We supply electronic toys to a large retail chain that reopens our prices every spring.
For its toy aisle it wants a remote control robot puppy that does tricks, for children of six and up.

1. Volume is 200,000 sets a year, each a dog and its remote. The works cost must stay under 11 US dollars a set, and the chain will ask for less each year.
2. On wood, tile and lino the dog must shuffle forward and back, bow, sit up, do push-ups and stand on its front paws. It must hold a pose while it plays a tune.
3. It must bark, play tunes and answer two claps. Its eyes light up and its ears move.
4. Standing, it must fit a carton 210 mm long, 125 mm wide and 210 mm high inside. Dog and remote together weigh no more than 500 g.
5. The remote has at least 16 one-touch commands, is no larger than 100 × 50 × 12 mm, and works from 10 m away.
6. The dog runs on 3.7 V, rechargeable, for two hours of play. Our USB charging lead ends in a keyed two-pole in-line socket of 2.5 mm pitch.
7. Children will turn the legs by hand. Nothing may strip, and the dog must find its pose again unaided.
8. A straight pull of 70 N must not take off any outside piece. A paw must also bear 70 N sideways.
9. It must pass EN 71 and EN 62115. Batteries may be reached only with a tool, and the screws of their covers must stay with the covers.
10. It is used indoors, in dry rooms.
11. The maker is a general toy factory. It moulds plastics and rubbers, stamps, turns and die-casts metal, winds springs, sews, prints, populates boards and packs. Motors, cells and fasteners come from the usual trade suppliers.

**Design reasoning**

**What the tricks ask of a leg**

The hardest moment is the whole dog on one pair of legs with those legs nearly level. The dog comes to about 420 g, which is 4.1 N. A hind sole is about 75 mm from its axle, so the pair needs about 4.1 × 0.075 = 0.31 N m, and only for an instant. The rougher case is a child. A 70 N tug along a leg's swing would put 5 N m into the gears, so something must give way before they do.

**Two drives, not four**

All the tricks work with left and right legs parallel, so one cross shaft can carry each pair. Four separate drives would allow a real walk. But one drive with its clips and sensor is 36.5 mm wide, and two abreast need 73 mm where the torso has 56 mm inside. The paws would grow from 110 mm across to 127 mm, too wide for the carton, and there would be twice as many motors to pay for. I take two identical drives on axles 72 mm apart. Knees and hocks are only shape.

The ears get no motor. Each hangs on a peg and swings 30° either way as the dog tips.

**Shuffling without wheels**

Rollers with one-way catches would move the dog, but they add pieces and would roll away in a push-up. Instead each sole has a soft toe pad in front and a hard, smooth heel dome behind. As a leg rocks, the toe grips and the heel slides. The pad is TPE moulded onto the sole, and all four paws are alike.

**Torque from a cheap motor**

The motor is the common 130 can: 9,000 rpm, and 4 mN m at stall. A worm drives 20 teeth, then come 10 to 22, 10 to 28 and 10 to 26, which makes 320 to 1. At an estimated 38 % efficiency the stall torque is 0.004 × 320 × 0.38 = 0.49 N m. I expect 0.36 N m to be left on a half-spent cell, still above 0.31. Free speed is 9,000 × 6 / 320 = 169° a second.

Spur gears alone, with no step above 2.8 to 1, would need six stages instead of four, and the dog would sag whenever the current stopped. The worm's lead angle is 5.7°, so friction does most of the holding and the shorted motor helps. The worm is nylon and the wheels acetal, a pair that runs well in a little grease.

**Letting a child win**

The output gear rides on six dogs with 45° flanks, pressed by a coil spring. The spring gives about 34 N at their crests. At a mean radius of 6.6 mm and a friction of 0.25 the gear slips at 34 × 0.0066 × 1.67 = 0.37 N m, so near 0.4. That is about 5 N at a paw.

Counting motor turns would lose the legs' position at each slip. A potentiometer therefore sits after the clutch, turned one to one by a small gear on the axle. It is set 85° off the middle of its 333° track, so that the track also covers hind legs turned over the back by hand.

The powered travel is −70° to +105° in front and −95° to +45° behind. The controller ends it; there are no stop lugs. It also swings one pair clear before the other passes right under the body.

**Keeping the legs on**

The shaft is a 5.5 mm hexagon of free-cutting steel with 5 mm clip grooves. A 70 N sideways tug at a hind sole gives 70 × 0.0745 = 5.2 N m. If all of it reached a groove, the stress would be 425 MPa, against a yield of about 440. A 4 mm groove would see 830 MPa, so the shaft can't shrink.

Each leg has an acetal hub, keyed so that it fits one way only. The torso is split through both axles. The hubs lie in the seam, and forks in the back shell drop into their grooves, so closing the torso locks all four legs.

**Shells for 200,000 a year**

At this volume every shell is injection-moulded in ABS, with walls of 2 mm on the torso, head and legs. ABS is cheap, tough and takes a good surface. Each shell is parted where the shape is widest, so that few need slides. Screws enter from below, behind or the inner sides of the legs. The eight leg shells all differ, since left mirrors right, and front and hind legs have their own shape. Paws, soles, toe pads and hubs are each one moulding used four times.

**Power and charging**

Two hours from a 500 mAh pouch cell allows 250 mA on average. A motor at 0.31 N m draws about 0.9 A, so hard strokes can fill roughly a quarter of the time. Each motor has its own driver and a resettable fuse.

A charging socket in the shell would cost a part and an opening. The cell instead drops out of the belly on its leads and is unplugged for the charging lead. A bare pouch handled at every charge can be pierced and catch fire, so the cell is bought in a hard ABS case with 0.8 mm walls and 0.9 mm of room for swelling. The case measures 33.6 × 21.6 × 11.5 mm, and the bay is sized for it. Its cover stands 3.1 mm proud of the belly and has one screw, in a brass insert, and a nylon washer keeps the screw on the cover. The remote's coin cell tray has a captive screw too.

**Wires, ears and eyes**

The main board stands across the waist between the drives. Five wires go to each drive and seven through the neck, and none enters a leg. The face carries the eye lights and a microphone behind the mouth slit. A 28 mm speaker sits behind holes in the back of the head.

The infrared receiver looks up through a window in the top of the head. It sees a remote directly only from well above the dog; otherwise the light must come by ceiling, walls or the white shell. At 10 m, a remote held 1 m above the head is only 6° over the level, so the window must give way, before tooling, to a clear cap that stands above the crown, with a cone that turns level light down to the receiver and a flange under the shell against the 70 N pull. A round cone also fans the light out sideways, so only a small part of it reaches the receiver's 4 mm lens. The cone's width, its height over the receiver and the strength of the remote's flash have still to be worked out, then tried at 10 m. The remote is a card with 19 keys on one silicone mat.

**Assembly and service**

Each drive is built in its case, and the axle gear and sensor go on outside the lid. The head closes round its neck plate and is screwed to the back from inside, over the collar. Both drives are screwed into the belly and the finished legs pressed on. The main board slides into its guides and is plugged in. The back goes on, then the cell and its cover. Six screws reopen the torso.

**Check against the brief**

The model still has the window in the head instead of the clear cap with its cone and flange.

- Cost: not costed. One shaft per pair, two like drives, shared paws, ABS, common motors and fasteners, and no charging socket serve it. Pieces, labour and packing must be priced against 11 dollars and each spring's cut before release.
- Tricks: to be tested. To sit up, the dog must be thrown back by a fast swing of the hind legs; its weight alone won't tip it. At the planned 36° in 0.25 s the motor has only about 0.07 N m left, so the throw must be worked out under load.
- Holding a pose: to be tested, since the worm is only near self-locking; if it sags, the controller must correct it.
- Sound, claps, eyes and ears: provided; loudness and clap detection to be tested.
- Carton: met, at about 187 × 110 × 182 mm in 210 × 125 × 210 mm, which leaves 28 mm of height for the cap over the receiver.
- Mass: met. The pieces add up to about 450 g before the wires and board parts, under the 500 g allowed but over my own budget of 400 g.
- Remote: met, with 19 keys for 16 commands and 86 × 43 × 9.8 mm over the keys, within 100 × 50 × 12 mm.
- Range of 10 m: not met, unless reflections happen to carry it. The upward-looking receiver is the weak spot, and its cone has still to be worked out.
- 3.7 V and the charging lead: met by one cell with a keyed two-pole plug of 2.5 mm pitch, though the cell must be taken out to charge.
- Two hours: to be tested, once the average current with lights and sound is worked out against 250 mA.
- Legs turned by hand: the clutch and sensor provide for it; the slip torque is to be tested, and must stay above 0.31 N m.
- 70 N: to be tested. The shaft has only 3 % in hand at the hind paws, and a groove at the low end of its tolerance uses that up, so it needs a stronger steel unless less bending proves to reach the groove. The leg screws and hub seats are also hard worked, and their loads have to be calculated.
- Battery access and captive screws: met by one retained screw on each cover. The rest of EN 71 and EN 62115 is to be tested with the cell in its hard case.
- Dry rooms: met with overlapping seams and no seals.
- Factory: its trades cover the made pieces, except bare boards and the shaft's milled corner and nickel plating, which must be bought in.

design.py (build123d, millimetres) builds the pieces and their assembly, and ends with product, the parts list, where each made piece names the folder of its shop programs. Its other words: bodies: what moves as one, the first standing still; joins: how the copies of a body hold; joints: a tree, each at 0 in the pose drawn; holds_by: the pair that keeps a setting, or hand, or load; stops: copies that meet at the end of a range; couples: gears, screws, belts and cables; springs: their two ends; cables: drawn only; order: each copy with the way it comes from, and how far; show: about six seconds of the product at work; yearly: how many are made in a year; spec: the ratings, loads, sizes and flows of such a product; turn: leaves its place by turning; drives: what moves each axis; balances: it walks, flies, swims or balances. Part 1 of 3:

FILE: design.py
"""Remote-control stunt puppy: two worm-driven leg pairs, swinging ears, lit eyes and a card remote."""

import math
from bisect import bisect
from functools import cache
from itertools import accumulate

from build123d import *


# ---- Mouldings and screws
WALL = 2.0
DRAFT, CORE_DRAFT = 0.7, 0.55  # on walls; on bosses and in bores
GAP, PRESS = 0.1, 0.08  # between a piece and its pocket; interference of a press fit
LIP_HEIGHT, LIP_INSET, REBATE_INSET = 1.3, 1.08, 0.93
ROOT_INSET = 1.5  # bosses and ribs end inside the wall
BOSS_D, PILOT_D, PASS_D = 4.4, 1.8, 2.5  # for 2.3 mm tapping screws
SMALL_BOSS_D, SMALL_PILOT_D, SMALL_PASS_D = 4.2, 1.6, 2.2  # for 2 mm tapping screws
WELL_D, WELL_TUBE_D, WELL_FLOOR = 4.8, 7.4, 1.8  # the well that hides a screw's head
BOARD_T, BOARD_PLAY = 1.6, 0.3
FOAM_T, FOAM_FITTED = 1.5, 1.0  # the pad on the speaker

# ---- Torso: its origin lies midway between the leg axes, and its seam plane holds both
AXLE_X, BODY_HEIGHT, BODY_PITCH = 36, 71, 6
# Cage rows: x, half width, bottom, widest line, top, fullness below, fullness above
TORSO = ((-68, 11, -9, 0, 32, 2.4, 2.5), (-62, 25, -16, 0, 50, 2.8, 2.5), (-46, 30, -23, 0, 53, 3, 2.4),
         (-29, 28, -28, 0, 48, 3, 2.4), (-19, 25.5, -31, 0, 34, 3, 2.5), (-4, 23.5, -33, 0, 34, 3, 2.5),
         (16, 27, -31, 0, 39, 3, 2.7), (36, 30, -25, 0, 43, 2.8, 2.8), (57, 30, -19, 0, 33, 2.7, 2.5),
         (67, 19, -11, 0, 19, 2.4, 2.2))
# Shoulder and hip pads: y, radius along the body, below and above
PAD = ((31, 17, 17, 17), (29.5, 20, 19, 20.5), (27.5, 21.5, 20, 22), (25, 24, 20, 25), (14, 26, 20, 27))
PAD_Y = 30
TORSO_LIPS = ((-75, -62), (-1, 9), (62, 75))  # from x, to x
TORSO_SCREWS = ((-59, 13, 8), (-7, 19, 0), (57, 13, 8))  # x, y, level of the joint
NECK_X, NECK_Z = -41, 36
COLLAR_T, COLLAR_PROUD, COLLAR_RECESS, COLLAR_HOLE = 1.2, 0.4, 0.8, (18.5, 17)
COLLAR_EDGE = ((-72, 6), (-63, 13), (-55, 17.5), (-46, 22), (-38, 25.5), (-29, 29), (-21, 32), (-13, 35.5), (-10, 37))
DECK_Z = NECK_Z - COLLAR_T
NECK_SPIGOT, NECK_FLANGE, NECK_SCREW_Y = (26, 22), (33, 29), 7.2
NECK_SLOT, NECK_SLOT_X = (18, 7.4), 1  # the wires' way
LEAD_RIB, LEAD_RIB_AT = (11, 1.2), (-24.5, 4.4, 30)  # the channel for the head's leads
TAIL_ROOT, TAIL_TILT, TAIL_NECK = (48.4, 0, 36.3), 28, (5.6, 6.1)
TAIL_FLANGE, TAIL_FLANGE_X, TAIL_FLANGE_DEPTH, TAIL_FLOOR = (8.2, 10.5), 46.3, 4.4, 28.9  # under the back's wall
TAIL_KEEL, TAIL_KEEL_AT = (6, 3), (44, 0, TAIL_FLOOR)  # over the hind gearbox
TAIL_CORE_D, TAIL_CORE_AT = 2.8, (49.6, 0, 43)  # cores its root
# Cage rows: x, z, radius, slope
TAIL = ((46, 31.5, 6.6, 66), (49.6, 38.5, 5.6, 62), (54.3, 45.2, 4.3, 48), (63, 50.2, 4, 18), (72.5, 51.2, 4.5, -3),
        (79, 49, 5.3, -18), (81.5, 48, 3, -22), (81.5, 48, 0.4, -22))

# ---- Belly: cell bay, cover, switch and board guides
CELL, CELL_GUARD = (31.6, 21.6, 11.5), (2, 19.8, 4.8)  # hard case of a 902030 pouch, with room to swell a tenth, and its nose over the protection board
BAY_X, BAY, BAY_ROOF, BAY_WALL = -8.65, (34.4, 26.2), -18.8, 1.4  # takes the case, 33.6 long with its nose
BAY_RIBS_X, BAY_RIB = (-18, 4.5), (2.2, 4.5)  # centre the cell: reach, height
CELL_X, CELL_Z = BAY_X + CELL_GUARD[0] / 2, BAY_ROOF - CELL[2]
CELL_PAD, CELL_PAD_X, COVER_FLOOR = (20, 14, 1.5), -5, -31.3  # squeezed to 1 by the cell's case
LEAD_WELL_X, LEAD_WELL_W, LEAD_WELL_ROOF = -5.4, 10, -10.4  # over the cell, for its leads and connector
COUPLER, COUPLER_AT, LEAD_PITCH = (6.6, 3.9, 11), (-6.6, -9.6, -15.2), 2.5  # the cell's in-line connector
COVER, COVER_SEAT, COVER_PROUD = (36.8, 28.6), -27, 3.1
COVER_SCREW_X, COVER_TAB_D, COVER_TAB_Z = 13.5, 7.4, -28.6
COVER_SCREW, COVER_PASS_D, COVER_WASHER = (2.5, 6), 2.7, (5, 2.2, 0.5)  # the washer grips the screw, which so lifts the cover and stays on it
INSERT, INSERT_BOSS = (3.5, 4), (7, 7.6)  # for a brass M2.5 insert
TONGUE_W, TONGUE_L, TONGUE_T, LEDGE = 8, 1.3, 1.2, 1.6
SWITCH_X, SWITCH_WELL, SWITCH_Z = -33.5, (7, 13), -20
SWITCH_BODY, SWITCH_PLATE, SWITCH_SCREW_Y = (6, 12, 4.5), (6, 24, 0.5), 9.6
SLIDER, SWITCH_TRAVEL = (3, 3, 5), 3
MAIN_BOARD, MAIN_BOARD_X = (36, 42), 4
MAIN_BOARD_TOP_W, MAIN_BOARD_SHOULDER = 30, -7  # it narrows above its guides
MAIN_BOARD_Z = BAY_ROOF + BAY_WALL  # its lower edge
GUIDE_Y, GUIDE_TOP, KEEPER_Y, RIB = 16.8, -3.5, 13.6, 1.2
KEEPER_GRIP, KEEPER_FUNNEL = 1.2, 2.4  # the funnel catches a board that leans 2.5 either way
JST = {"PH": (2, 4.8, 6, 8), "XH": (2.5, 6.1, 7, 9.8)}  # side entry: pitch, thickness, length, length with the plug
# Sockets on the main board's edges: series, poles, mouth across and upward, turn from facing up
SWITCH_SOCKET, HEAD_SOCKET = ("XH", 2, 8.5, MAIN_BOARD[1] / 2, 0), ("PH", 7, -4.3, MAIN_BOARD[1] / 2, 0)
DRIVE_SOCKETS = [("PH", 5, side * MAIN_BOARD_TOP_W / 2, 2.4, -side * 90) for side in (1, -1)]

# ---- Head: its origin lies on the neck's axis, in the seam plane
HEAD = ((-62.5, 11, 25, 31, 40, 2, 2), (-53, 24, 15, 31, 53, 2.2, 2), (-41, 29, 8, 32, 51, 2.2, 2),
        (-32, 31, 1, 33, 62, 2.3, 2), (-16, 36, -3, 36, 77, 2.3, 2.2), (0, 37.5, -6, 36, 78.5, 2.3, 2.2),
        (15, 36, -3, 36, 77, 2.3, 2.2), (30, 24, 12, 36, 66, 2.1, 2.1), (35.5, 9, 28, 37, 49, 2, 2))
NECK_RING = (22.5, 21)
CROWN_STEP = 0.55
# Half outlines of the crown's three steps, seen from above; widest at the seam
CROWN = (((-18.5, 0), (-17.5, 8), (-14, 13.5), (-7, 17), (1, 18), (12, 18), (20, 17.5), (27, 15), (32, 9.5), (34.5, 0)),
         ((-16, 0), (-15, 7.5), (-12, 10.5), (-6, 12.3), (1, 13), (10, 13), (18, 12.7), (25, 11), (31, 6), (33, 0)),
         ((-3, 0), (-2.6, 5), (1, 8), (10, 8.3), (19, 8.2), (26, 6.5), (30, 0)))
SCOOP_AT, SCOOP = (0.8, 14.8, 76.3), ((0, 0.2), (7, 2.3), (18, 3.9))  # its point; length and radius
VENT_D, VENTS = 2.6, ((5.4, 70.6), (5.4, 60))  # y, z
WINDOW_FRAME, WINDOW_FRAME_T = ((-14.3, 0), (-14.2, 3.6), (-13.5, 5.3), (-11.5, 5.8), (-8, 5.9), (-4, 6), (1, 6.1), (4, 0)), 0.3
WINDOW_AT, WINDOW, WINDOW_TILT, WINDOW_T, WINDOW_LEDGE = (-9, 0, 77.7), (7.5, 9), 12, 1.2, 1
VISOR_PROUD, VISOR_RECESS = 0.4, 1.0
VISOR_REAR = ((-21.5, 75), (-22, 69), (-20.3, 64), (-17.7, 58.5), (-17.3, 53), (-20, 48), (-25, 43.7), (-31, 42), (-38, 41))  # x, z
VISOR_LOW = ((0, 54.8), (8, 54), (17, 51.3), (26, 46.3), (31, 42.6), (40, 37.5))  # y, z
VISOR_LAND = ((-40.3, 56), (-39.8, 53.8), (-38.8, 51.5), (-37.2, 48.2), (-35.7, 46.2), (-34, 44.8), (-31.4, 43.2), (-28, 41.5))  # x, z; blunts the lower edge
EYE_Y, EYE_Z, EYE, EYE_LEAN = 15.2, 59.3, (7.9, 6.7), 35
LENS_BACK, LENS_T, LENS_SCREWS_Z, SLEEVE_D = -14, 1.2, (57.5, 65), 7.2
EYE_BOARD, EYE_BOARD_Z, EYE_BOARD_CORNER = (42, 20), 58.5, 6
RECEIVER, RECEIVER_TAB = (7, 5, 2.8), (7, 2.8)  # TSOP382, leads at 2.54
NOSE_AT, NOSE, NOSE_BACK = (-54.8, 0, 46.3), (6.8, 9.8), -50
MOUTH_W, MOUTH_Z = 1.0, (19.5, 39)
MIC_AT, MIC_D, MIC_L, MIC_SQUEEZE = (-57, 0, 29), 8, 4, 0.4
HEAD_LIPS = ((12, 43), (68, 90))  # from z, to z
HEAD_SCREWS = ((28, 21), (26, 44))  # y, z
SPEAKER_X, SPEAKER_Z, SPEAKER_D, SPEAKER_T, CLAMP_SCREW = 20, 36, 28, 4.5, 18.5
GRILLE_D, GRILLE_PITCH = 1.8, 4.2

# ---- Ears: x runs up from the pivot, y to the rear, z outward
EAR_PIVOT, EAR_SPLAY, EAR_YAW, EAR_SWING = (10, 35.2, 56), 17, 8, 30
EAR = ((-47.5, -8, 7, 2.5), (-36, -11.5, 12.5, 4.5), (-20, -16, 15.5, 6.5), (-3, -21, 19, 7.5), (9, -16, 17.5, 6.5), (14.3, -8, 5, 3))
EAR_PANEL = ((0.5, -10.5), (4.4, -7.8), (5.7, -1), (5, 5), (1.5, 9.2), (-9, 9.4), (-23, 7.4), (-33, 4), (-36, -0.6), (-31, -4.8), (-15.5, -8.6))
EAR_PLATE_T, EAR_PEG_D, EAR_SEAT, EAR_SEAT_D = 2, 6, (-6.2, -2.4), 17
EAR_DOWELS, DOWEL_D = ((6.5, 0), (-20, 0)), 2.4
EAR_STOP_R, EAR_STOP_ANGLE, EAR_WASHER = 8, 50, (9, 3.2, 0.8)

# ---- Legs: x runs up from the axis, y to the rear, z outward from the inner face
LEG_Y, LEG_SEAM, LEG_SEAM_SLOPE = 30.5, 4, -0.05
# Cage rows: x, front, rear, inner face, outer face, fullness inside, fullness outside, lean and arch of the row
LEG = {"front": ((-50, -25, 4, -7, 19, 2.6, 2.6, 0, 0), (-48.5, -26.5, 5.5, -8, 20.5, 2.6, 2.6, 0, 0), (-46, -27, 5.5, -8, 20.5, 2.6, 2.6, 0, 0),
                 (-41.5, -25, 6, -7.5, 20.5, 2.6, 2.6, 0.5, 2), (-37, -22.5, 7.5, -6, 20, 2.6, 2.6, 1.5, 5.5), (-35.5, -21.7, 7.5, -2, 17.3, 3, 2.4, 1.5, 5.5),
                 (-33, -20, 8, -0.5, 17, 3.3, 2.4, 1.5, 5), (-25, -17.7, 12, 0, 17, 3.5, 2.4, 0.5, 2), (-13, -16.5, 16.5, 0, 17.5, 4, 2.3, 0, 0),
                 (0, -18.5, 19, 0, 17, 4, 2.2, 0, 0), (12, -16, 14.5, 0, 13.5, 4, 2.2, 0, 0), (18, -6.5, 6, 0, 7.5, 4, 2.2, 0, 0)),
       "hind": ((-57.5, -12, 17, -6, 20, 2.6, 2.6, -3.4, 0), (-56, -13.5, 18.5, -7, 21.5, 2.6, 2.6, -3.7, 0), (-53, -13, 18.5, -7, 21.5, 2.6, 2.6, -3, 0),
                (-47, -11, 18.5, -6.5, 21, 2.6, 2.6, 0.5, 1.5), (-42, -10, 16.5, -5.5, 20, 2.6, 2.6, 3.5, 4.5), (-40.5, -10.5, 15.5, -1.5, 16, 3, 2.4, 3.5, 4.5),
                (-37.5, -12.5, 13.5, -0.5, 15.5, 3.3, 2.4, 3.5, 4), (-27.5, -17.5, 11.5, 0, 16, 3.5, 2.3, 1.5, 1), (-14, -19, 17.5, 0, 17, 4, 2.3, 0, 0),
                (0, -19.5, 21, 0, 18, 4, 2.2, 0, 0), (13, -14.5, 15.5, 0, 15, 4, 2.2, 0, 0), (18.5, -5, 6.5, 0, 8.5, 4, 2.2, 0, 0))}
ANKLE = {"front": ((-49.2, -11, 6.3), 0), "hind": ((-56.3, 0.2, 7.2), 13)}  # place, and the toes' rise
LEG_SCREWS = {"front": ((-14, 0), (-40, -4)), "hind": ((-14, -1), (-46, 6))}  # the upper one
LEG_PILOTS = (10, 11.8)  # cored to the wall
HUB_D, HUB_FROM, HUB_AF, HUB_FLANGE, HUB_GRIP = 12, 22, 15, 3.7, 6.5
HUB_KEY = 1.1  # cut off one corner of its hexagon, so that it enters the leg one way only
HUB_GROOVE, HUB_NECK_D, HUB_LEAD = (25.7, 28.05), 8.8, 0.4
FORK_Y, FORK_W, FORK_LEAD = (26, 27.8), 16, 0.5  # the back's forks in the hubs' grooves
RUNNING = 0.25  # play of moulded journals

# ---- Paws: the origin lies in the ankle, x to the rear, z up
PAW_OUTLINE = ((-25.6, 0), (-24.4, 4), (-21.4, 7.2), (-20.6, 11), (-17.8, 15), (-13, 16.8), (-8.5, 16.4), (-5, 15.6), (-1, 16.6), (5, 16.3), (10.5, 13.4), (14.6, 7.4), (15.6, 0))
PAW_TOP = (15.2, 13.4)
PAW_LEVELS = ((0, 0, 1), (-0.5, 0.3, 1), (-3, 0.76, 1), (-8.5, 1.05, 1), (-13, 1, 1), (-15.5, 1, 0.89))  # z, share of the toes, size
PAW_CENTRE, PAW_HEIGHT, PAW_WIDEST = -5, 18, -10
PAW_NECK, PAW_FLANGE, PAW_RIM = (15, 13), (19, 17), 1.3
SOLE_T, SOLE_PEGS = 1.5, ((4, 7.5), (4, -7.5))
HEEL_X, HEEL_D = 2.2, 16.5
TOE_PAD = ((-22, 0), (-21, 2.6), (-18.6, 5.8), (-17.6, 9.4), (-15.2, 12.7), (-11, 13.4), (-7.6, 12), (-6.8, 6), (-6.8, 0))
TOE_STEMS, TOE_STEM_D, TOE_HEAD = ((-12.5, 6.5), (-12.5, -6.5)), 3.6, (6, 1.5)

# ---- Gearbox: the origin lies on the leg axis, x toward the waist, y up, z along the shaft
WORM_MODULE, WORM_D, WORM_L, WORM_FROM = 0.5, 5, 10, 2.2
PINION_TEETH, PINION_SHIFT, BACKLASH = 10, 0.3, 0.2  # shift and backlash in modules
# Stepped gears: wheel's module, teeth, from z, to z; pinion's module, end z
GEARS = {"first": (0.5, 20, -1.5, 1.5, 0.5, 5), "second": (0.5, 22, 1.9, 4.7, 0.6, 9.2), "third": (0.6, 28, 9, 5.2, 0.8, -2)}
OUTPUT_MODULE, OUTPUT_TEETH, OUTPUT_Z = 0.8, 26, (-1.8, 3.9)
OUTPUT_RECESS = (15.6, 2.4)
THIRD_ANGLE, FIRST_X = -25, 16
THIRD_RECESS = (5.2, 12.2, 1.8)  # hub, rim, depth
MOTOR, MOTOR_NOSE, MOTOR_TAIL, MOTOR_SHAFT = (20, 15, 25), (6, 1.6), (10, 2), (2, 9.5)  # 130 can
KNURL, KNURL_FROM, KNURL_RIDGES = (1.9, 2.1), 4, 12  # on its shaft: root and crest
MOTOR_X, MOTOR_Y, TAB_X, TAB_Z = 7.7, 19.3, -15, 4
BOX_WALL, BOX_INSIDE, TIP_ROOM, END_PLAY = 1.5, 12.5, 0.7, 0.15
PIN_D, PIN_L, PIN_FROM, PIN_PLAY, STOUT_POST_D = 2, 16, -4.6, 0.15, 5.4
BOX_LUGS, LUG_D, LUG_DEPTH, LUG_T = ((-14.6, 6.5, -25), (-8.5, -13.6, 58), (25.3, 17, 180)), 5.4, 7, 2  # x, y, way to the wall
MOUNT_X, MOUNT_Y, MOUNT_Z, MOUNT_T, MOUNT_W = 15, 18.2, -9, 2, 8
LEAD_EYE_X, LEAD_EYE = 18.5, (3, 1.6, 2.6)  # holds the motor's leads down: length, height and half width of its hole
SHAFT_AF, SHAFT_L, SHAFT_CHAMFER = 5.5, 68, 0.7
SHAFT_KEY = 0.6  # milled off one corner: it clocks both hubs and the axle gear
GROOVE_D, GROOVE_W, CLIP = 5, 0.75, (11, 0.7, 4.1)  # for DIN 6799 5: outside, thickness, mouth
BUSH_D, BUSH_FLANGE, BUSH_SPIGOT_D, BUSH_END = 11.4, (14.4, 1.2), 8.1, 14.3
RING_D, RING_T, RING_HUB_D, DOGS, DOG = 17.4, 1.8, 8.1, 6, (5, 1, 0.9)  # dog: inner radius, height, land
SPRING_WIRE, SPRING_D, SPRING_COILS, SPRING_FREE = 1.1, 10.4, 3.5, 15.2
SENSOR_MODULE, SENSOR_TEETH, SENSOR_GEAR_T, SENSOR_GEAR_Z = 0.5, 22, 1.9, 15.4  # two like wheels turn the sensor beside the axle
SENSOR_PEG, SENSOR_BOSS_D, TIMING_MARK = (2.8, 2.7), 5.6, (0.9, 4)  # the mark: across, and how far out
SENSOR_BOARD, SENSOR_BOARD_Y, SENSOR_Z, SENSOR_SCREW, SENSOR_HOLE = (22.4, 15.6), 1, 17.5, (8, 5.6), 4.6  # from the sensor's axis
SENSOR_PADS = ((9.6, -5.2), (9.6, -2.9), (9.6, -0.6))
POT, POT_ROTOR_D, POT_BORE = (12, 11, 2.1), 6.4, (4, 3.5)  # Murata SV01: a 4 mm bore with one flat
POT_OFFSET = 85  # from mid-track with the legs at 0, so that the track holds the hind legs too when a hand turns them over the back

# ---- Remote: the origin lies under its middle, x toward the dog
REMOTE, REMOTE_R, REMOTE_WALL = (86, 43, 9), 7, 1.4
REMOTE_AT, REMOTE_TURN = (-118, 42, 0), 51
KEY_D, KEY_PITCH, KEY_COLUMNS, KEY_FIRST, KEY_PROUD = 7.6, (10.4, 12), (7, 5, 7), 32, 0.8
REMOTE_FACE_T, MAT_T, REMOTE_BOARD_T = 1.2, 1.2, 1.0
REMOTE_SCREWS = ((26.8, 6), (26.8, -6), (-4.4, 6), (-4.4, -6))
COIN, COIN_X = (20, 2.5), -24  # CR2025
TRAY_W, TRAY_TOP, TRAY_LEDGE = 24, 7.2, (1.9, 1)  # the ledge that carries the cell: width, thickness
TRAY_SCREW, TRAY_EAR, TRAY_BOSS_L = (-41.2, 14.6, 3.8), (1.2, 4.8, 4), 4.8
TRAY_WASHER = (4, 1.7, 0.4)  # keeps the screw on the tray
PILL, KEY_STROKE = (4, 0.5), 0.4  # a key's carbon contact
EMITTER_X, REMOTE_JOINT_Z, REMOTE_FLOOR = 36.2, 3.3, 1.0
EMITTER_NOTCH = 4.4  # in the keypad's rim, for the LED's flange

# ---- Worked out from the sizes above
MODULES = [(GEARS["first"][4], GEARS["second"][1]), (GEARS["second"][4], GEARS["third"][1]), (OUTPUT_MODULE, OUTPUT_TEETH)]
FIRST_TO_SECOND, SECOND_TO_THIRD, THIRD_TO_OUTPUT = (m * (PINION_TEETH + z) / 2 for m, z in MODULES)
RATIO = GEARS["first"][1] * math.prod(z / PINION_TEETH for _, z in MODULES)
WORM_LEAD = math.pi * WORM_MODULE
BOX_OUTSIDE = BOX_INSIDE + BOX_WALL
FLANGE_TOP = BOX_INSIDE - 0.2
RING_BACK = OUTPUT_Z[0] - GAP - RING_T
SPRING_SEAT = OUTPUT_Z[1] - OUTPUT_RECESS[1]
SPRING_FITTED = FLANGE_TOP - BUSH_FLANGE[1] - SPRING_SEAT
SOLE_Z = PAW_LEVELS[-1][0]
WORM_BORE = KNURL[0]
SENSOR_Y = SENSOR_MODULE * SENSOR_TEETH
AXLE_GEAR_Z = BUSH_END + GROOVE_W
WORM_ROOF = MOTOR_Y + 4
REMOTE_BOARD_TOP = REMOTE[2] - REMOTE_FACE_T - MAT_T
REMOTE_BOARD_Z = REMOTE_BOARD_TOP - REMOTE_BOARD_T
REMOTE_INSIDE = (REMOTE[0] - 2 * REMOTE_WALL, REMOTE[1] - 2 * REMOTE_WALL)
KEYS = [(KEY_FIRST - row * KEY_PITCH[0], (1 - column) * KEY_PITCH[1]) for column, count in enumerate(KEY_COLUMNS) for row in range(count)]
GRILLE = [(GRILLE_PITCH * (i + j / 2), GRILLE_PITCH * j * math.sqrt(3) / 2) for i in range(-2, 3) for j in range(-2, 3) if abs(i + j) <= 2]
SIDES = (-1, 1)  # left, right
X, Y, Z = Vector(1, 0, 0), Vector(0, 1, 0), Vector(0, 0, 1)
SLOPE = math.tan(math.radians(DRAFT))
NECK_SEAT, PAW_SEAT = WALL + NECK_FLANGE[0] / 2 * SLOPE, WALL + PAW_FLANGE[1] / 2 * SLOPE + 0.03  # undersides of the flanges


def polar(radius, degrees):
    return Vector(radius * math.cos(math.radians(degrees)), radius * math.sin(math.radians(degrees)))


def bearing(a, b):
    return math.degrees(math.atan2(b.Y - a.Y, b.X - a.X))


def gear_centres():
    """The three gear pins: the second stands at its centre distances from the other two."""
    first, third = Vector(FIRST_X, MOTOR_Y - (WORM_D + WORM_MODULE * GEARS["first"][1]) / 2), polar(THIRD_TO_OUTPUT, THIRD_ANGLE)
    span = (first - third).length
    corner = math.degrees(math.acos((SECOND_TO_THIRD ** 2 + span ** 2 - FIRST_TO_SECOND ** 2) / (2 * SECOND_TO_THIRD * span)))
    return {"first": first, "second": third + polar(SECOND_TO_THIRD, bearing(third, first) - corner), "third": third}


CENTRES = gear_centres()


# ---------------------------------------------------------------- Sculpted bodies
def spline_row(rows, t):
    """The row at t on the smooth curve (a cubic B-spline) that has these rows as its cage."""
    knots, k = [0, 0, 0, *range(len(rows) - 2), *[len(rows) - 3] * 3], min(int(t), len(rows) - 4)
    near = list(rows[k:k + 4])
    for level in (1, 2, 3):
        for j in range(3, level - 1, -1):
            share = (t - knots[j + k]) / (knots[j + k + 4 - level] - knots[j + k])
            near[j] = [a + share * (b - a) for a, b in zip(near[j - 1], near[j])]
    return near[3]


def evenly(rows, strides, count):
    """So many rows at even steps along the given ones."""
    run = [0, *accumulate(strides)]
    spots = [(bisect(run, s := run[-1] * k / count) - 1, s) for k in range(count)]
    return [[a + (b - a) * (s - run[i]) / strides[i] for a, b in zip(rows[i], rows[i + 1])] for i, s in spots]


def loop(points):
    return Wire([Edge.make_spline([Vector(p) for p in points], periodic=True, parameters=list(range(len(points) + 1)))])


def section(count, x, y0, y1, z0, mid, z1, low, high, lean=0.0, arch=0.0):
    """A rounded outline across X, widest at mid; low and high say how full it is (2: an ellipse)."""
    fine = []
    for degree in range(361):
        across, up = math.sin(math.radians(degree)), -math.cos(math.radians(degree))
        power, depth = (high, z1 - mid) if up > 0 else (low, mid - z0)
        r = (abs(across) ** power + abs(up) ** power) ** (-1 / power)
        fine.append((x + lean * r * across + arch * (r * up) ** 2, (y0 + y1) / 2 + (y1 - y0) / 2 * r * across, mid + depth * r * up))
    return loop(evenly(fine, [math.dist(a, b) for a, b in zip(fine, fine[1:])], count))


def body(rows, inset=0.0, domed=(True, True), count=28):
    """A smooth solid along X in a cage of rows (x, y0, y1, z0, mid, z1, low, high, ...); inset shrinks it by a wall."""
    last, cage = len(rows) - 1, []
    for k, row in enumerate(rows):
        before, after, row = rows[max(k - 1, 0)], rows[min(k + 1, last)], list(row)
        tip = (k == 0 and domed[0]) - (k == last and domed[1])
        for i, way in ((1, 1), (2, -1), (3, 1), (5, -1)):
            slope = abs(after[i] - before[i]) / (after[0] - before[0])
            row[i] += way * inset * (math.hypot(1, slope) - slope * abs(tip))
        row[0] += tip * inset
        cage.append(row)
    tips = [[r[0], *[(r[1] + r[2]) / 2] * 2, *[r[4]] * 3, *r[6:]] for r in (cage[0], cage[-1])]
    cage = tips[:1] * domed[0] + cage + tips[1:] * domed[1]
    start, end = 0.02 * domed[0], len(cage) - 3 - 0.02 * domed[1]
    fine = [spline_row(cage, start + (end - start) * k / 1000) for k in range(1001)]
    strides = [math.hypot(b[0] - a[0], max(abs(b[i] - a[i]) for i in (1, 2, 3, 5))) for a, b in zip(fine, fine[1:])]
    steps = 4 * len(cage)
    return Solid.make_loft([section(count, *row) for row in [*evenly(fine, strides, steps), fine[-1]]])


def symmetric(rows):
    return [(x, -half, half, z0, mid, z1, low, high) for x, half, z0, mid, z1, low, high in rows]


def both_sides(half):
    """A whole outline from its half, which starts and ends on the x axis."""
    return [*half, *[(x, -y) for x, y in half[-2:0:-1]]]


def grown(points, by):
    """An outline's points moved outward."""
    ring = [Vector(p) for p in points]
    turn = math.copysign(1, sum(a.cross(b).Z for a, b in zip(ring, ring[1:] + ring[:1])))
    ways = [(b - p).normalized() + (p - a).normalized() for a, p, b in zip(ring[-1:] + ring, ring, ring[1:] + ring[:1])]
    return [p + way.normalized().cross(Z) * (by * turn) for p, way in zip(ring, ways)]


def drawn(points, z0, z1, grow0=0.0, grow1=0.0):
    """A curved outline drawn from z0 to z1, grown by so much at each end."""
    return Solid.make_loft([loop([p + Z * z for p in grown(points, by)]) for z, by in ((z0, grow0), (z1, grow1))], ruled=True)


# ---------------------------------------------------------------- Plain features
def slab(x=(-200, 200), y=(-200, 200), z=(-200, 200)):
    low, high = zip(sorted(x), sorted(y), sorted(z))
    return Solid.make_box(*(b - a for a, b in zip(low, high)), Plane(low))


def pin(at, way, d, length, draft=0.0):
    """A round feature, d across at its start, that widens by the draft on its way."""
    start = Plane(Vector(at), z_dir=Vector(way))
    if not draft:
        return Solid.make_cylinder(d / 2, length, start)
    return Solid.make_cone(d / 2, d / 2 + length * math.tan(math.radians(draft)), length, start)


def pad(at, way, size, length, draft=0.0, radius=0.0, x_dir=X):
    """An oblong feature of that size at its start, that widens by the draft on its way."""
    start, more = Plane(Vector(at), x_dir=x_dir, z_dir=Vector(way)), length * math.tan(math.radians(draft))
    with BuildPart() as feature:
        for height, by in ((0, 0), (length, more)):
            with BuildSketch(start.offset(height)):
                if radius:
                    RectangleRounded(size[0] + 2 * by, size[1] + 2 * by, radius + by)
                else:
                    Rectangle(size[0] + 2 * by, size[1] + 2 * by)
        loft(ruled=True)
    return feature.part.solid()


def oval(at, way, radii, length, draft=0.0, x_dir=X, lean=0.0):
    """An elliptic feature of these radii at its start, that widens by the draft on its way."""
    start, more = Plane(Vector(at), x_dir=x_dir, z_dir=Vector(way)), length * math.tan(math.radians(draft))
    with BuildPart() as feature:
        for height, by in ((0, 0), (length, more)):
            with BuildSketch(start.offset(height)):
                Ellipse(radii[0] + by, radii[1] + by, rotation=lean)
        loft(ruled=True)
    return feature.part.solid()


def hexagon(z0, z1, af, draft=0.0, turn=0.0, key=0.0):
    """A corner lies on the x axis, before the turn; key is cut off that corner."""
    with BuildPart() as feature:
        for z, size in ((z0, af), (z1, af + 2 * abs(z1 - z0) * math.tan(math.radians(draft)))):
            with BuildSketch(Plane.XY.offset(z).rotated((0, 0, turn))):
                RegularPolygon(size / 2, 6, major_radius=False)
                if key:
                    with Locations((size / math.sqrt(3) - key, 0)):
                        Rectangle(size, size, align=(Align.MIN, Align.CENTER), mode=Mode.SUBTRACT)
        loft(ruled=True)
    return feature.part.solid()


def keyed_bore(z0, z1, draft=0.0):
    """A press fit on the cross shaft; its filled corner lets it on one way only."""
    return hexagon(z0, z1, SHAFT_AF - PRESS, draft, key=SHAFT_KEY - GAP)


def flatted(z0, z1, d, across):
    """A round with one flat, toward x."""
    return pin(Z * z0, Z, d, z1 - z0) - slab(x=(across - d / 2, d))


def bevel(at, length, size):
    """What a chamfer takes off an edge that runs along x through at."""
    return Pos(at) * Rot(X=45) * Solid.make_box(length, size * 2 ** 0.5, size * 2 ** 0.5, Plane((-length / 2, -size / 2 ** 0.5, -size / 2 ** 0.5)))


def past_ridge(at, way, pull, reach=45):
    """All that lies beyond a face which looks along way and falls by the draft to both sides of the parting."""
    with BuildPart() as beyond:
        with BuildSketch(Plane(Vector(at), x_dir=pull, z_dir=pull.cross(way))):
            Polygon((-reach, -reach * SLOPE), (0, 0), (reach, -reach * SLOPE), (reach, 20), (-reach, 20), align=None)
        extrude(amount=reach, both=True)
    return beyond.part.solid()


def lead_in(at, way, d, size=0.3):
    """The chamfer at the mouth of a hole."""
    return pin(Vector(at) - Vector(way) * 0.01, way, d + 2 * size, size + 0.1, -45)


def pilot(at, way, depth, d=PILOT_D):
    """A cored hole that is d across a little way in."""
    return [pin(at, way, d + 0.06, depth, -CORE_DRAFT), lead_in(at, way, d + 0.06, 0.2)]


def well(at, way, pass_d=PASS_D, depth=45):
    """A screw's hole through the floor at the joint, and the well for its head beyond."""
    return [pin(at, way, pass_d, WELL_FLOOR + 1), pin(Vector(at) + way * WELL_FLOOR, way, WELL_D, depth, CORE_DRAFT)]


def inside(skin, features):
    """Bosses and ribs, cut off where they reach into the wall."""
    return [solid for feature in features for solid in (feature & skin).solids()]


def handed(part, side):
    """The right-hand piece, or its mirror image for the left."""
    with BuildPart() as piece:
        add(part)
        if side < 0:
            mirror(about=Plane.XY, mode=Mode.REPLACE)
    return piece.part


# ---------------------------------------------------------------- Torso
TAIL_SEAT = Plane(TAIL_ROOT).rotated((0, TAIL_TILT, 0))
TORSO_JOINTS = [Vector(x, side * y, z) for x, y, z in TORSO_SCREWS for side in SIDES]
MOUNTS = [Vector(end * (AXLE_X - MOUNT_X), side * MOUNT_Y, MOUNT_Z) for end in SIDES for side in SIDES]
NECK_JOINTS = [Vector(NECK_X, side * NECK_SCREW_Y, DECK_Z) for side in SIDES]
COVER_JOINT = Vector(COVER_SCREW_X, 0, COVER_TAB_Z)
COVER_FRONT = BAY_X - COVER[0] / 2


@cache
def trunk(inset):
    return body(symmetric(TORSO), inset, count=36)


@cache
def torso(inset):
    """The trunk with its shoulder and hip pads."""
    half = [(y, along, -below, 0, above, 2, 2) for y, along, below, above in PAD]
    rows = [(-r[0], *r[1:]) for r in half] + half[::-1]
    rows = [(y - math.copysign(inset, y) * (abs(y) > 20), r - inset, z0 + inset, mid, z1 - inset, low, high) for y, r, z0, mid, z1, low, high in rows]
    with BuildPart() as pads:
        add(body(symmetric(rows), domed=(False, False), count=20).rotate(Axis.Z, 90))
        add([past_ridge(Y * side * (PAD_Y - inset), Y * side, Z) for side in SIDES], mode=Mode.SUBTRACT)
    with BuildPart() as skin:
        add(trunk(inset))
        with Locations((-AXLE_X, 0), (AXLE_X, 0)):
            add(pads.part)
    return skin.part.solid()


def collar_zone(lift):
    """All that lies above the bandana's lower edge."""
    edge = [(x, z + lift) for x, z in COLLAR_EDGE]
    with BuildPart() as zone:
        with BuildSketch(Plane.XZ):
            with BuildLine():
                Spline(edge)
                Polyline(edge[-1], (edge[-1][0], 70), (edge[0][0], 70), edge[0])
            make_face()
        extrude(amount=40, both=True)
    return zone.part.solid()


def over_deck(level):
    return slab(x=(-80, -12), z=(level, 80))


def torso_lips(inset, height, more=0.0):
    return inside(trunk(inset), [slab(x=(x0 - more, x1 + more), z=(-0.5, height)) for x0, x1 in TORSO_LIPS])


def hub_bores():
    return [pin((end * AXLE_X, side * FORK_Y[1], 0), Y * side, HUB_D + RUNNING, 10) for end in SIDES for side in SIDES]


def neck_slot(x, z):
    return pad((x + NECK_SLOT_X, 0, z), Z, NECK_SLOT, 12, radius=2)


def tail_neck(grow=0.0):
    return oval((TAIL_ROOT[0], 0, TAIL_FLOOR), Z, [r + grow for r in TAIL_NECK], 14)


def keeper(side):
    """A fork over the main board's top edge, with a funnel for its mouth."""
    top, half = MAIN_BOARD_Z + MAIN_BOARD[1], (BOARD_T + BOARD_PLAY) / 2
    at = Vector(MAIN_BOARD_X + BOARD_T / 2, side * KEEPER_Y, top - KEEPER_GRIP - KEEPER_FUNNEL)
    with BuildPart() as fork:
        add(pad(at, Z, (2 * (half + KEEPER_FUNNEL + 0.8), RIB), 16, DRAFT))
        with BuildSketch(Plane(at, x_dir=X, z_dir=-Y)):
            flank = [(half + KEEPER_FUNNEL, 0), (half, KEEPER_FUNNEL), (half, top + BOARD_PLAY - at.Z)]
            Polygon(*flank, *[(-x, z) for x, z in flank[::-1]], align=None)
        extrude(amount=RIB, both=True, mode=Mode.SUBTRACT)
    return fork.part.solid()


def make_back():
    with BuildPart() as back:
        add(torso(0) & slab(z=(0, 100)))
        add(over_deck(DECK_Z), mode=Mode.SUBTRACT)
        add(collar_zone(0) - trunk(COLLAR_RECESS), mode=Mode.SUBTRACT)
        add(torso(WALL) - over_deck(DECK_Z - WALL), mode=Mode.SUBTRACT)
        add(torso_lips(REBATE_INSET, LIP_HEIGHT + 0.2, 0.3), mode=Mode.SUBTRACT)
        # Screw bosses, the board's keepers and the channel for the head's leads
        bosses = [pin(at, Z, BOSS_D, DECK_Z - 1 - at.Z, CORE_DRAFT) for at in TORSO_JOINTS]
        x, y, z = LEAD_RIB_AT
        channel = [pad((x, side * y, z), Z, LEAD_RIB, DECK_Z - 1 - z, DRAFT) for side in SIDES]
        add(inside(trunk(ROOT_INSET), [*bosses, *(keeper(side) for side in SIDES), *channel]))
        # The forks that drop into the hubs' grooves, so that no leg can be pulled off
        forks = [pad((end * AXLE_X, side * (FORK_Y[0] + 4), 0), Z, (FORK_W, 8), 34, CORE_DRAFT) for end in SIDES for side in SIDES]
        add(inside(torso(ROOT_INSET), forks))
        add([pin((end * AXLE_X, -40, 0), Y, HUB_NECK_D + 2 * RUNNING, 80) for end in SIDES], mode=Mode.SUBTRACT)
        add([bevel((end * AXLE_X, side * y, 0), length, FORK_LEAD) for end in SIDES for side in SIDES
             for y, length in zip(FORK_Y, (FORK_W + 2, HUB_D + 2 * RUNNING))], mode=Mode.SUBTRACT)
        add([cut for at in TORSO_JOINTS for cut in pilot(at, Z, 12)], mode=Mode.SUBTRACT)
        # The tail's hole, the neck's holes and the hubs' bearings
        add([tail_neck(-PRESS / 2), neck_slot(NECK_X, DECK_Z - 6), *hub_bores()], mode=Mode.SUBTRACT)
        add([pin(at + Z, -Z, PASS_D, 4) for at in NECK_JOINTS], mode=Mode.SUBTRACT)
    return back.part


def bay(grow):
    """The cell's bay, open downward."""
    return pad((BAY_X, 0, BAY_ROOF + grow), -Z, [v + 2 * grow for v in BAY], 20, DRAFT, 1 + grow)


def lead_well(grow):
    """It opens into the bay's roof, right across."""
    return pad((LEAD_WELL_X, 0, LEAD_WELL_ROOF + grow), -Z, (LEAD_WELL_W + 2 * grow, BAY[1] - 0.4 + 2 * grow), LEAD_WELL_ROOF - BAY_ROOF + 2, DRAFT, 1 + grow)


def switch_well(grow):
    return pad((SWITCH_X, 0, SWITCH_Z - BAY_WALL + grow), -Z, [v + 2 * grow for v in SWITCH_WELL], 12, DRAFT, 0.6 + grow)


def cover_outline(grow, draft):
    """The cover and its screw tab, from their seats downward."""
    tab = pad((COVER_SCREW_X - 3, 0, COVER_TAB_Z), -Z, (COVER_TAB_D + 6 + 2 * grow, COVER_TAB_D + 2 * grow), 12, draft, COVER_TAB_D / 2 - 0.2 + grow)
    return [pad((BAY_X, 0, COVER_SEAT), -Z, [v + 2 * grow for v in COVER], 12, draft, 2 + grow), tab]


def tongue_way():
    """The notch in the bay's front wall that takes the cover's tongue."""
    return [pad((COVER_FRONT + 1.2, 0, COVER_SEAT - 4), Z, (2.8, TONGUE_W + 0.6), 16, DRAFT),
            pad((COVER_FRONT, 0, COVER_SEAT + LEDGE), Z, (2 * TONGUE_L, TONGUE_W + 1), 10, DRAFT)]


def coupler_way():
    """The socket of the switch's harness is threaded down through the well's roof, end first."""
    return pad((*COUPLER_AT[:2], LEAD_WELL_ROOF - 0.5), Z, [v + 0.6 for v in COUPLER[:2]], 4)


def slider_slot():
    return pad((SWITCH_X, 0, SWITCH_Z + 1), -Z, (SLIDER[0] + 0.6, SLIDER[1] + SWITCH_TRAVEL + 0.6), 4)


def make_belly():
    switch_screws = [Vector(SWITCH_X, side * SWITCH_SCREW_Y, SWITCH_Z) for side in SIDES]
    with BuildPart() as belly:
        add(torso(0) & slab(z=(-100, 0)))
        add(torso_lips(LIP_INSET, LIP_HEIGHT))
        add(torso(WALL), mode=Mode.SUBTRACT)
        # Screw wells, gearbox posts, the bay, the switch's well and the board's guides
        posts = [pin(at, -Z, WELL_TUBE_D, 45, CORE_DRAFT) for at in TORSO_JOINTS] + [pin(at, -Z, BOSS_D, 25, CORE_DRAFT) for at in MOUNTS]
        posts += [pin(at, -Z, SMALL_BOSS_D + 0.4, 10, DRAFT) for at in switch_screws]
        cover_boss = pad(COVER_JOINT + (-1, 0, INSERT_BOSS[1]), -Z, (INSERT_BOSS[0] + 2, INSERT_BOSS[0]), 10, DRAFT, 3.3)
        tab_seat = pad((COVER_SCREW_X - 2, 0, COVER_TAB_Z + LEDGE), -Z, (COVER_TAB_D + 7, COVER_TAB_D + 3), 8, DRAFT, 4)
        ledge = pad((BAY_X, 0, COVER_SEAT + LEDGE), -Z, [v + 2 * LEDGE for v in COVER], 10, DRAFT, 3.5)
        guides = [pad((MAIN_BOARD_X + BOARD_T / 2, side * (GUIDE_Y + 5), GUIDE_TOP), -Z, (BOARD_T + 2 * RIB, 10), 25, CORE_DRAFT) for side in SIDES]
        webs = [pad((TORSO_SCREWS[1][0], side * (BAY[1] / 2 + 2), LEAD_WELL_ROOF + 1), -Z, (3, 2.4), 21, DRAFT) for side in SIDES]
        add(inside(trunk(ROOT_INSET), [*posts, cover_boss, tab_seat, ledge, *guides, *webs, bay(BAY_WALL), lead_well(BAY_WALL), switch_well(BAY_WALL)]))
        slot = [pad((MAIN_BOARD_X + BOARD_T / 2, 0, z), Z, (BOARD_T + BOARD_PLAY, MAIN_BOARD[0] + BOARD_PLAY), height, draft)
                for z, height, draft in ((MAIN_BOARD_Z, 15, CORE_DRAFT), (GUIDE_TOP - 1.5, 2, 18))]
        add([*slot, bay(0), lead_well(0), switch_well(0), *cover_outline(0.2, DRAFT)], mode=Mode.SUBTRACT)
        add([pad((x, side * (BAY[1] / 2 - BAY_RIB[0] / 2 + 0.25), BAY_ROOF + 0.1), -Z, (RIB + 0.2, BAY_RIB[0] + 0.5), BAY_RIB[1], -DRAFT) for x in BAY_RIBS_X for side in SIDES])
        add([*tongue_way(), coupler_way(), slider_slot(), *hub_bores()], mode=Mode.SUBTRACT)
        # Screw holes
        add([cut for at in TORSO_JOINTS for cut in well(at, -Z)], mode=Mode.SUBTRACT)
        add([cut for at in MOUNTS for cut in pilot(at, -Z, 10)], mode=Mode.SUBTRACT)
        add([cut for at in switch_screws for cut in pilot(at, -Z, 4.5, SMALL_PILOT_D)], mode=Mode.SUBTRACT)
        add([pin(COVER_JOINT, Z, COVER_WASHER[0] + 0.4, COVER_WASHER[2]), pin(COVER_JOINT, Z, INSERT[0], INSERT_BOSS[1] - LEDGE)], mode=Mode.SUBTRACT)
    return belly.part


def cover_hollow():
    """Its flat floor takes the foam, which alone touches the cell."""
    return pad((BAY_X, 0, COVER_SEAT), -Z, BAY, COVER_SEAT - COVER_FLOOR, -DRAFT, 1) & trunk(1.6 - COVER_PROUD)


def make_battery_cover():
    plate, tab = cover_outline(0, -DRAFT)
    tongue_z = COVER_SEAT + LEDGE + GAP
    with BuildPart() as cover:
        add(plate & trunk(-COVER_PROUD))
        add(tab & slab(z=(COVER_TAB_Z - WELL_FLOOR, 0)))
        add(cover_hollow(), mode=Mode.SUBTRACT)
        # The tongue that hooks over the belly
        add(slab(x=(COVER_FRONT, BAY_X - BAY[0] / 2), y=(-TONGUE_W / 2, TONGUE_W / 2), z=(COVER_SEAT, tongue_z + TONGUE_T)))
        add(slab(x=(COVER_FRONT - TONGUE_L, COVER_FRONT + 1), y=(-TONGUE_W / 2, TONGUE_W / 2), z=(tongue_z, tongue_z + TONGUE_T)))
        add(pin(COVER_JOINT, -Z, COVER_PASS_D, 10), mode=Mode.SUBTRACT)
    return cover.part


def make_collar():
    with BuildPart() as collar:
        add(trunk(-COLLAR_PROUD) & collar_zone(GAP))
        add(over_deck(NECK_Z), mode=Mode.SUBTRACT)
        add(trunk(COLLAR_RECESS - GAP) - over_deck(DECK_Z), mode=Mode.SUBTRACT)
        add(oval((NECK_X, 0, DECK_Z - 1), Z, COLLAR_HOLE, 4), mode=Mode.SUBTRACT)
    return collar.part


def tail_core(length):
    return pin(TAIL_CORE_AT, -Z, TAIL_CORE_D, length, DRAFT)


def make_tail():
    """It is drawn through the back from inside: its flange takes a pull, and its keel meets the gearbox under a push."""
    rows = [spline_row(TAIL, (len(TAIL) - 3) * (1 - (1 - k / 24) ** 1.3)) for k in range(25)]
    with BuildPart() as tail:
        for x, z, radius, slope in rows:
            with BuildSketch(Plane((x, 0, z), x_dir=Y, z_dir=X.rotate(Axis.Y, -slope))):
                Circle(radius)
        loft()
        split(bisect_by=TAIL_SEAT)
        with BuildPart() as root:
            add(oval((TAIL_FLANGE_X, 0, TAIL_FLOOR), Z, TAIL_FLANGE, 14) & trunk(WALL + 0.03))
            add(tail_neck() & TAIL_SEAT.location * slab(z=(-20, 0)))
            add(TAIL_SEAT.location * past_ridge(-Z * TAIL_FLANGE_DEPTH, -Z, Y), mode=Mode.SUBTRACT)
            add(pad(TAIL_KEEL_AT, Z, TAIL_KEEL, 8, radius=1) & TAIL_SEAT.location * slab(z=(-20, 1 - TAIL_FLANGE_DEPTH)))
        add(tail_core(TAIL_CORE_AT[2] - TAIL_FLOOR + 1), mode=Mode.SUBTRACT)
    return tail.part


def make_neck_plate():
    """Its flange lies on the head's floor; two screws from inside the back draw it down on the deck."""
    floor = -COLLAR_T
    with BuildPart() as plate:
        add(pad(Z * NECK_SEAT, Z, NECK_FLANGE, 1.8, radius=8))
        add(pad(Z * NECK_SEAT, -Z, NECK_SPIGOT, NECK_SEAT - floor, -DRAFT, 4))
        add(pad(Z * (floor + 1.8), Z, [v - 3.4 for v in NECK_SPIGOT], 8, DRAFT, 2.4), mode=Mode.SUBTRACT)
        add([pin((0, side * NECK_SCREW_Y, 6), -Z, BOSS_D + 0.6, 6, DRAFT) for side in SIDES])
        add([cut for side in SIDES for cut in pilot((0, side * NECK_SCREW_Y, floor), Z, 9)], mode=Mode.SUBTRACT)
        add(neck_slot(0, -4), mode=Mode.SUBTRACT)
    return plate.part


# ---------------------------------------------------------------- Head
HEAD_JOINTS = [Vector(0, side * y, z) for y, z in HEAD_SCREWS for side in SIDES]
LENS_JOINTS = [Vector(LENS_BACK - LENS_T, 0, z) for z in LENS_SCREWS_Z]
CLAMP_JOINTS = [Vector(SPEAKER_X - FOAM_FITTED, 0, SPEAKER_Z + side * CLAMP_SCREW) for side in SIDES]
EAR_CORNER = polar(EAR_STOP_R + 0.4, EAR_STOP_ANGLE / 2 + EAR_SWING - 90)
WINDOW_SEAT = Plane(WINDOW_AT).rotated((0, -WINDOW_TILT, 0))
LIMB = Plane((0, 0, 0), x_dir=Z, z_dir=Y).location  # how legs and ears lie: x up, z to the right


def ear_seat(side):
    x, y, z = EAR_PIVOT
    return Pos(x, side * y, z) * Rot(Z=-side * EAR_YAW) * Rot(X=side * EAR_SPLAY) * LIMB


@cache
def skull(inset):
    return body(symmetric(HEAD), inset, count=32)


@cache
def head(inset):
    """The skull on its neck ring, with a flat floor."""
    with BuildPart() as skin:
        add(skull(inset))
        add(oval(-Z * 8, Z, [r - inset for r in NECK_RING], 22))
        add(past_ridge(Z * inset, -Z, X, 70), mode=Mode.SUBTRACT)
    return skin.part.solid()

@cache
def crowned_head():
    with BuildPart() as skin:
        add(head(0))
        for level, half in enumerate(CROWN, 1):
            add((drawn(both_sides(half), 44, 90) & skull(-level * CROWN_STEP)) - skull(ROOT_INSET))
        add((drawn(both_sides(WINDOW_FRAME), 60, 90) & skull(-2 * CROWN_STEP - WINDOW_FRAME_T)) - skull(0))
    return skin.part.solid()


def head_lip(inset, height, more=0.0):
    return [skull(inset) & slab(x=(-0.5, height), z=(low - more, high + more)) for low, high in HEAD_LIPS]


def neck_hole():
    """Its sides open toward the seam, for draft."""
    length, width = (v + 2 * GAP for v in NECK_SPIGOT)
    straight = length / 2 - 4
    with BuildPart() as hole:
        with BuildSketch(Plane.XY.offset(-2)):
            RectangleRounded(length, width, 4)
            Polygon(*both_sides([(straight, 0), (straight, width / 2), (0, width / 2 + straight * 1.4 * SLOPE), (-straight, width / 2), (-straight, 0)]), align=None)
        extrude(amount=6)
    return hole.part.solid()


def visor_zone(shrink):
    """The visor's outline: its rear edge as seen from the side, its lower edge as seen from the front."""
    rear = [(x - shrink, z + shrink * (z < 46)) for x, z in VISOR_REAR]
    low = [(-y, z + shrink) for y, z in VISOR_LOW[:0:-1]] + [(y, z + shrink) for y, z in VISOR_LOW]
    with BuildPart() as zone:
        with BuildSketch(Plane.XZ):
            with BuildLine():
                Spline(rear)
                Polyline(rear[-1], (-48, rear[-1][1]), (-48, rear[0][1]), rear[0])
            make_face()
        extrude(amount=39, both=True)
        with BuildSketch(Plane.YZ):
            with BuildLine():
                Spline(low)
                Polyline(low[-1], (low[-1][0], 90), (low[0][0], 90), low[0])
            make_face()
        extrude(amount=60, dir=(-1, 0.0, -2 * SLOPE), mode=Mode.INTERSECT)
    return zone.part.solid()


def eye(side, grow, start=LENS_BACK, draft=1):
    """An eye's cup, narrowing toward the front."""
    return oval((start, side * EYE_Y, EYE_Z), -X, [r + grow for r in EYE], 36, -draft, Y, side * EYE_LEAN)


def nose_pocket(grow):
    return oval((NOSE_BACK + grow - GAP, 0, NOSE_AT[2]), -X, (NOSE[1] + grow, NOSE[0] + grow), 16, CORE_DRAFT, Y)


def mouth():
    return slab(x=(-70, MIC_AT[0] + 3), y=(-MOUTH_W / 2, MOUTH_W / 2), z=MOUTH_Z) - skull(WALL + 0.3)


def window_pocket(grow):
    upright = pad(Vector(WINDOW_AT) - Z * 3, Z, [v + 2 * grow for v in WINDOW], 8, 0, 0.6 + grow)
    return upright & WINDOW_SEAT.location * slab(z=(-WINDOW_T, 9))


def window_hole():
    return pad(Vector(WINDOW_AT) + Z, -Z, [v - 2 * WINDOW_LEDGE for v in WINDOW], 7, 0, 0.5)


def ear_wedge(side, width, z, flare, reach=(-16, 0)):
    """A bar from an ear's pivot forward to the seam, that widens by flare on its way."""
    spread = width / 2 - reach[0] * math.tan(math.radians(flare))
    with BuildPart() as bar:
        with BuildSketch(Plane.XY.offset(side * z[0])):
            Polygon((-spread, reach[0]), (spread, reach[0]), (width / 2, reach[1]), (-width / 2, reach[1]), align=None)
        extrude(amount=side * (z[1] - z[0]))
    return ear_seat(side) * bar.part.solid()


def ear_pin(side, d, z):
    return ear_seat(side) * pin((0, 0, side * z[0]), Z * side, d, z[1] - z[0])


def ear_slot(side, grow=0.0, top=0.0, reach=-16):
    """The peg's bearing, and the notch whose flanks stop the ear; it opens to the seam."""
    z, bore = (EAR_SEAT[0] - 1.6, top), EAR_PEG_D + RUNNING + 2 * grow
    corner = EAR_CORNER + (grow, grow / 2)
    mouth_x = corner.X + (corner.Y - reach) * math.tan(math.radians(4))
    with BuildPart() as notch:
        with BuildSketch(Plane.XY.offset(side * z[0])):
            Polygon((0, 1.2 * grow), (-corner.X, corner.Y), (-mouth_x, reach), (mouth_x, reach), (corner.X, corner.Y), align=None)
        extrude(amount=side * (z[1] - z[0]))
    return [ear_seat(side) * notch.part.solid(), ear_wedge(side, bore, z, 4, (-5, 0)), ear_pin(side, bore - 0.02, z)]


def make_face_shell():
    with BuildPart() as face:
        add(crowned_head() & slab(x=(-100, 0)))
        add(head_lip(LIP_INSET, LIP_HEIGHT))
        add(head(WALL), mode=Mode.SUBTRACT)
        # Screw bosses, the visor's sleeve, the nose's cup and the microphone's pocket
        bosses = [pin(at, -X, BOSS_D - 0.2, 42, CORE_DRAFT) for at in HEAD_JOINTS]
        sleeve = pad((LENS_JOINTS[0].X, 0, sum(LENS_SCREWS_Z) / 2), -X, (SLEEVE_D, SLEEVE_D + LENS_SCREWS_Z[1] - LENS_SCREWS_Z[0]), 30, CORE_DRAFT, 3.4, Y)
        mic_tube = pin(Vector(MIC_AT) + X * (MIC_L + 0.5), -X, MIC_D + 2.4, 12, DRAFT)
        add(inside(skull(ROOT_INSET), [*bosses, sleeve, nose_pocket(1.6 + GAP), mic_tube]))
        add(visor_zone(0) - skull(VISOR_RECESS), mode=Mode.SUBTRACT)
        add([*(eye(side, 2 * GAP) for side in SIDES), nose_pocket(GAP), mouth(), neck_hole()], mode=Mode.SUBTRACT)
        add([window_pocket(GAP), window_hole()], mode=Mode.SUBTRACT)
        add([pin(at + X, -X, SMALL_BOSS_D + 0.3, 30, CORE_DRAFT) for at in LENS_JOINTS], mode=Mode.SUBTRACT)
        add([pin(MIC_AT, X, MIC_D, 6), pin(MIC_AT, -X, MIC_D - 2, 2.5), lead_in(Vector(MIC_AT) + X * (MIC_L + 0.5), -X, MIC_D)], mode=Mode.SUBTRACT)
        add([cut for at in HEAD_JOINTS for cut in pilot(at, -X, 18)], mode=Mode.SUBTRACT)
        add(pin((NOSE_BACK - 1, 0, NOSE_AT[2]), X, PASS_D, 4), mode=Mode.SUBTRACT)
        # The tongues that close the ears' slots
        for side in SIDES:
            tongue = ear_wedge(side, 2 * EAR_CORNER.X - 0.9, (-7.5, -2), 4, (-12.5, -6))
            tongue -= ear_pin(side, 2 * EAR_STOP_R + RUNNING, (-8, 0))
            add((tongue & skull(0.3)) - skull(WALL - 0.2))
    return face.part


def scoop(side):
    """A pointed groove in the crown that opens to the rear."""
    with BuildPart() as groove:
        with BuildSketch():
            with BuildLine():
                ThreePointArc(SCOOP)
                Polyline(SCOOP[-1], (SCOOP[-1][0], 0), (0, 0), SCOOP[0])
            make_face()
        revolve(axis=Axis.X)
    return Pos(SCOOP_AT[0], side * SCOOP_AT[1], SCOOP_AT[2]) * Rot(X=90) * groove.part.solid()


def make_head_back():
    centre = Vector(SPEAKER_X, 0, SPEAKER_Z)
    with BuildPart() as shell:
        add(crowned_head() & slab(x=(0, 100)))
        add([scoop(side) for side in SIDES], mode=Mode.SUBTRACT)
        for side in SIDES:
            outer = (EAR_SEAT[0] + 0.4, EAR_SEAT[1])
            add(ear_wedge(side, EAR_SEAT_D, outer, 4).fuse(ear_pin(side, EAR_SEAT_D - 0.02, outer)) & slab(x=(0, 100)))
        add(head(WALL), mode=Mode.SUBTRACT)
        add(head_lip(REBATE_INSET, LIP_HEIGHT + 0.2, 0.3), mode=Mode.SUBTRACT)
        # Screw wells, the ears' inner seats, and the speaker's ring and bosses
        wells = [pin(at, X, WELL_TUBE_D, 34, CORE_DRAFT) for at in HEAD_JOINTS]
        seats = [ear_wedge(side, EAR_SEAT_D + 5, (EAR_SEAT[0], 0), -7, (-16, 12)) & slab(x=(0, 100)) for side in SIDES]
        ring = pin(centre + X * 2, X, SPEAKER_D + 2.8, 14, 1.2) - pin(centre, X, SPEAKER_D - 2.4, 20, -1.2)
        add(inside(skull(ROOT_INSET), [*wells, *seats, ring, *(pin(at, X, SMALL_BOSS_D, 15, DRAFT) for at in CLAMP_JOINTS)]))
        add(pin(centre + X * SPEAKER_T, -X, SPEAKER_D + 0.2, 4, 1.2), mode=Mode.SUBTRACT)
        add([pin(centre + (SPEAKER_T, y, z), X, GRILLE_D, 16) for y, z in GRILLE], mode=Mode.SUBTRACT)
        add([pin((SPEAKER_X / 2, side * y, z), X, VENT_D - 0.2, 30, CORE_DRAFT) for y, z in VENTS for side in SIDES], mode=Mode.SUBTRACT)
        add([neck_hole(), *(cut for side in SIDES for cut in ear_slot(side))], mode=Mode.SUBTRACT)
        add([cut for at in HEAD_JOINTS for cut in well(at, X)], mode=Mode.SUBTRACT)
        add([cut for at in CLAMP_JOINTS for cut in pilot(at, X, 6, SMALL_PILOT_D)], mode=Mode.SUBTRACT)
    return shell.part


def make_visor():
    with BuildPart() as visor:
        add(visor_zone(GAP) & skull(-VISOR_PROUD))
        add(skull(VISOR_RECESS - 0.03), mode=Mode.SUBTRACT)
        with BuildSketch(Plane.XZ):
            with BuildLine():
                Spline(VISOR_LAND)
                Polyline(VISOR_LAND[-1], (-48, VISOR_LAND[-1][1]), (-48, VISOR_LAND[0][1]), VISOR_LAND[0])
            make_face()
        extrude(amount=40, both=True, mode=Mode.SUBTRACT)
        add(inside(skull(0.4), [pin(at - X * 0.2, -X, SMALL_BOSS_D - 0.2, 30, CORE_DRAFT) for at in LENS_JOINTS]))
        add([eye(side, GAP / 2) for side in SIDES], mode=Mode.SUBTRACT)
        add([cut for at in LENS_JOINTS for cut in pilot(at - X * 0.2, -X, 9, SMALL_PILOT_D)], mode=Mode.SUBTRACT)
    return visor.part


def make_eye_lens():
    """Two light cups with diffusing fronts, on one bridge."""
    with BuildPart() as lens:
        add(inside(skull(-VISOR_PROUD - 0.15), [eye(side, 0) for side in SIDES]))
        add(pad((LENS_BACK, 0, sum(LENS_SCREWS_Z) / 2 - 0.3), -X, (2 * EYE_Y, 13), LENS_T, 0, 2, Y))
        add(inside(skull(LENS_T), [eye(side, 0.2 - LENS_T, LENS_BACK + 0.01, 2.5) for side in SIDES]), mode=Mode.SUBTRACT)
        add([pin(at - X, X, SMALL_PASS_D, 4) for at in LENS_JOINTS], mode=Mode.SUBTRACT)
    return lens.part


def make_infrared_window():
    with BuildPart() as window:
        with BuildSketch():
            RectangleRounded(WINDOW[0] - 0.1, WINDOW[1], 0.6)
        extrude(amount=WINDOW_T)
    return window.part


def make_nose():
    depth = NOSE_BACK - NOSE_AT[0]
    with BuildPart() as nose:
        for angle in range(4, 150, 12):
            size = polar(1, angle)
            with BuildSketch(Plane.YZ.offset(-NOSE[0] * size.X)):
                Ellipse(NOSE[1] * size.Y, NOSE[0] * size.Y)
        loft()
        core = oval(X * depth, -X, (NOSE[1] * 0.6, NOSE[0] * 0.6), 9, -6, Y) - pin(X * depth, -X, BOSS_D, 12, DRAFT)
        add([core, slab(x=(depth, 20)), *pilot(X * depth, -X, 8)], mode=Mode.SUBTRACT)
    return nose.part


def make_speaker_clamp():
    with BuildPart() as clamp:
        with BuildSketch():
            SlotCenterToCenter(2 * CLAMP_SCREW, 7)
            with GridLocations(2 * CLAMP_SCREW, 0, 2, 1):
                Circle(SMALL_PASS_D / 2, mode=Mode.SUBTRACT)
        extrude(amount=WELL_FLOOR, taper=1)
    return clamp.part


# ---------------------------------------------------------------- Ears
@cache
def ear_body(inset):
    return body([(x, y0, y1, -depth, 0, depth, 2.6, 2.6) for x, y0, y1, depth in EAR], inset, count=32)
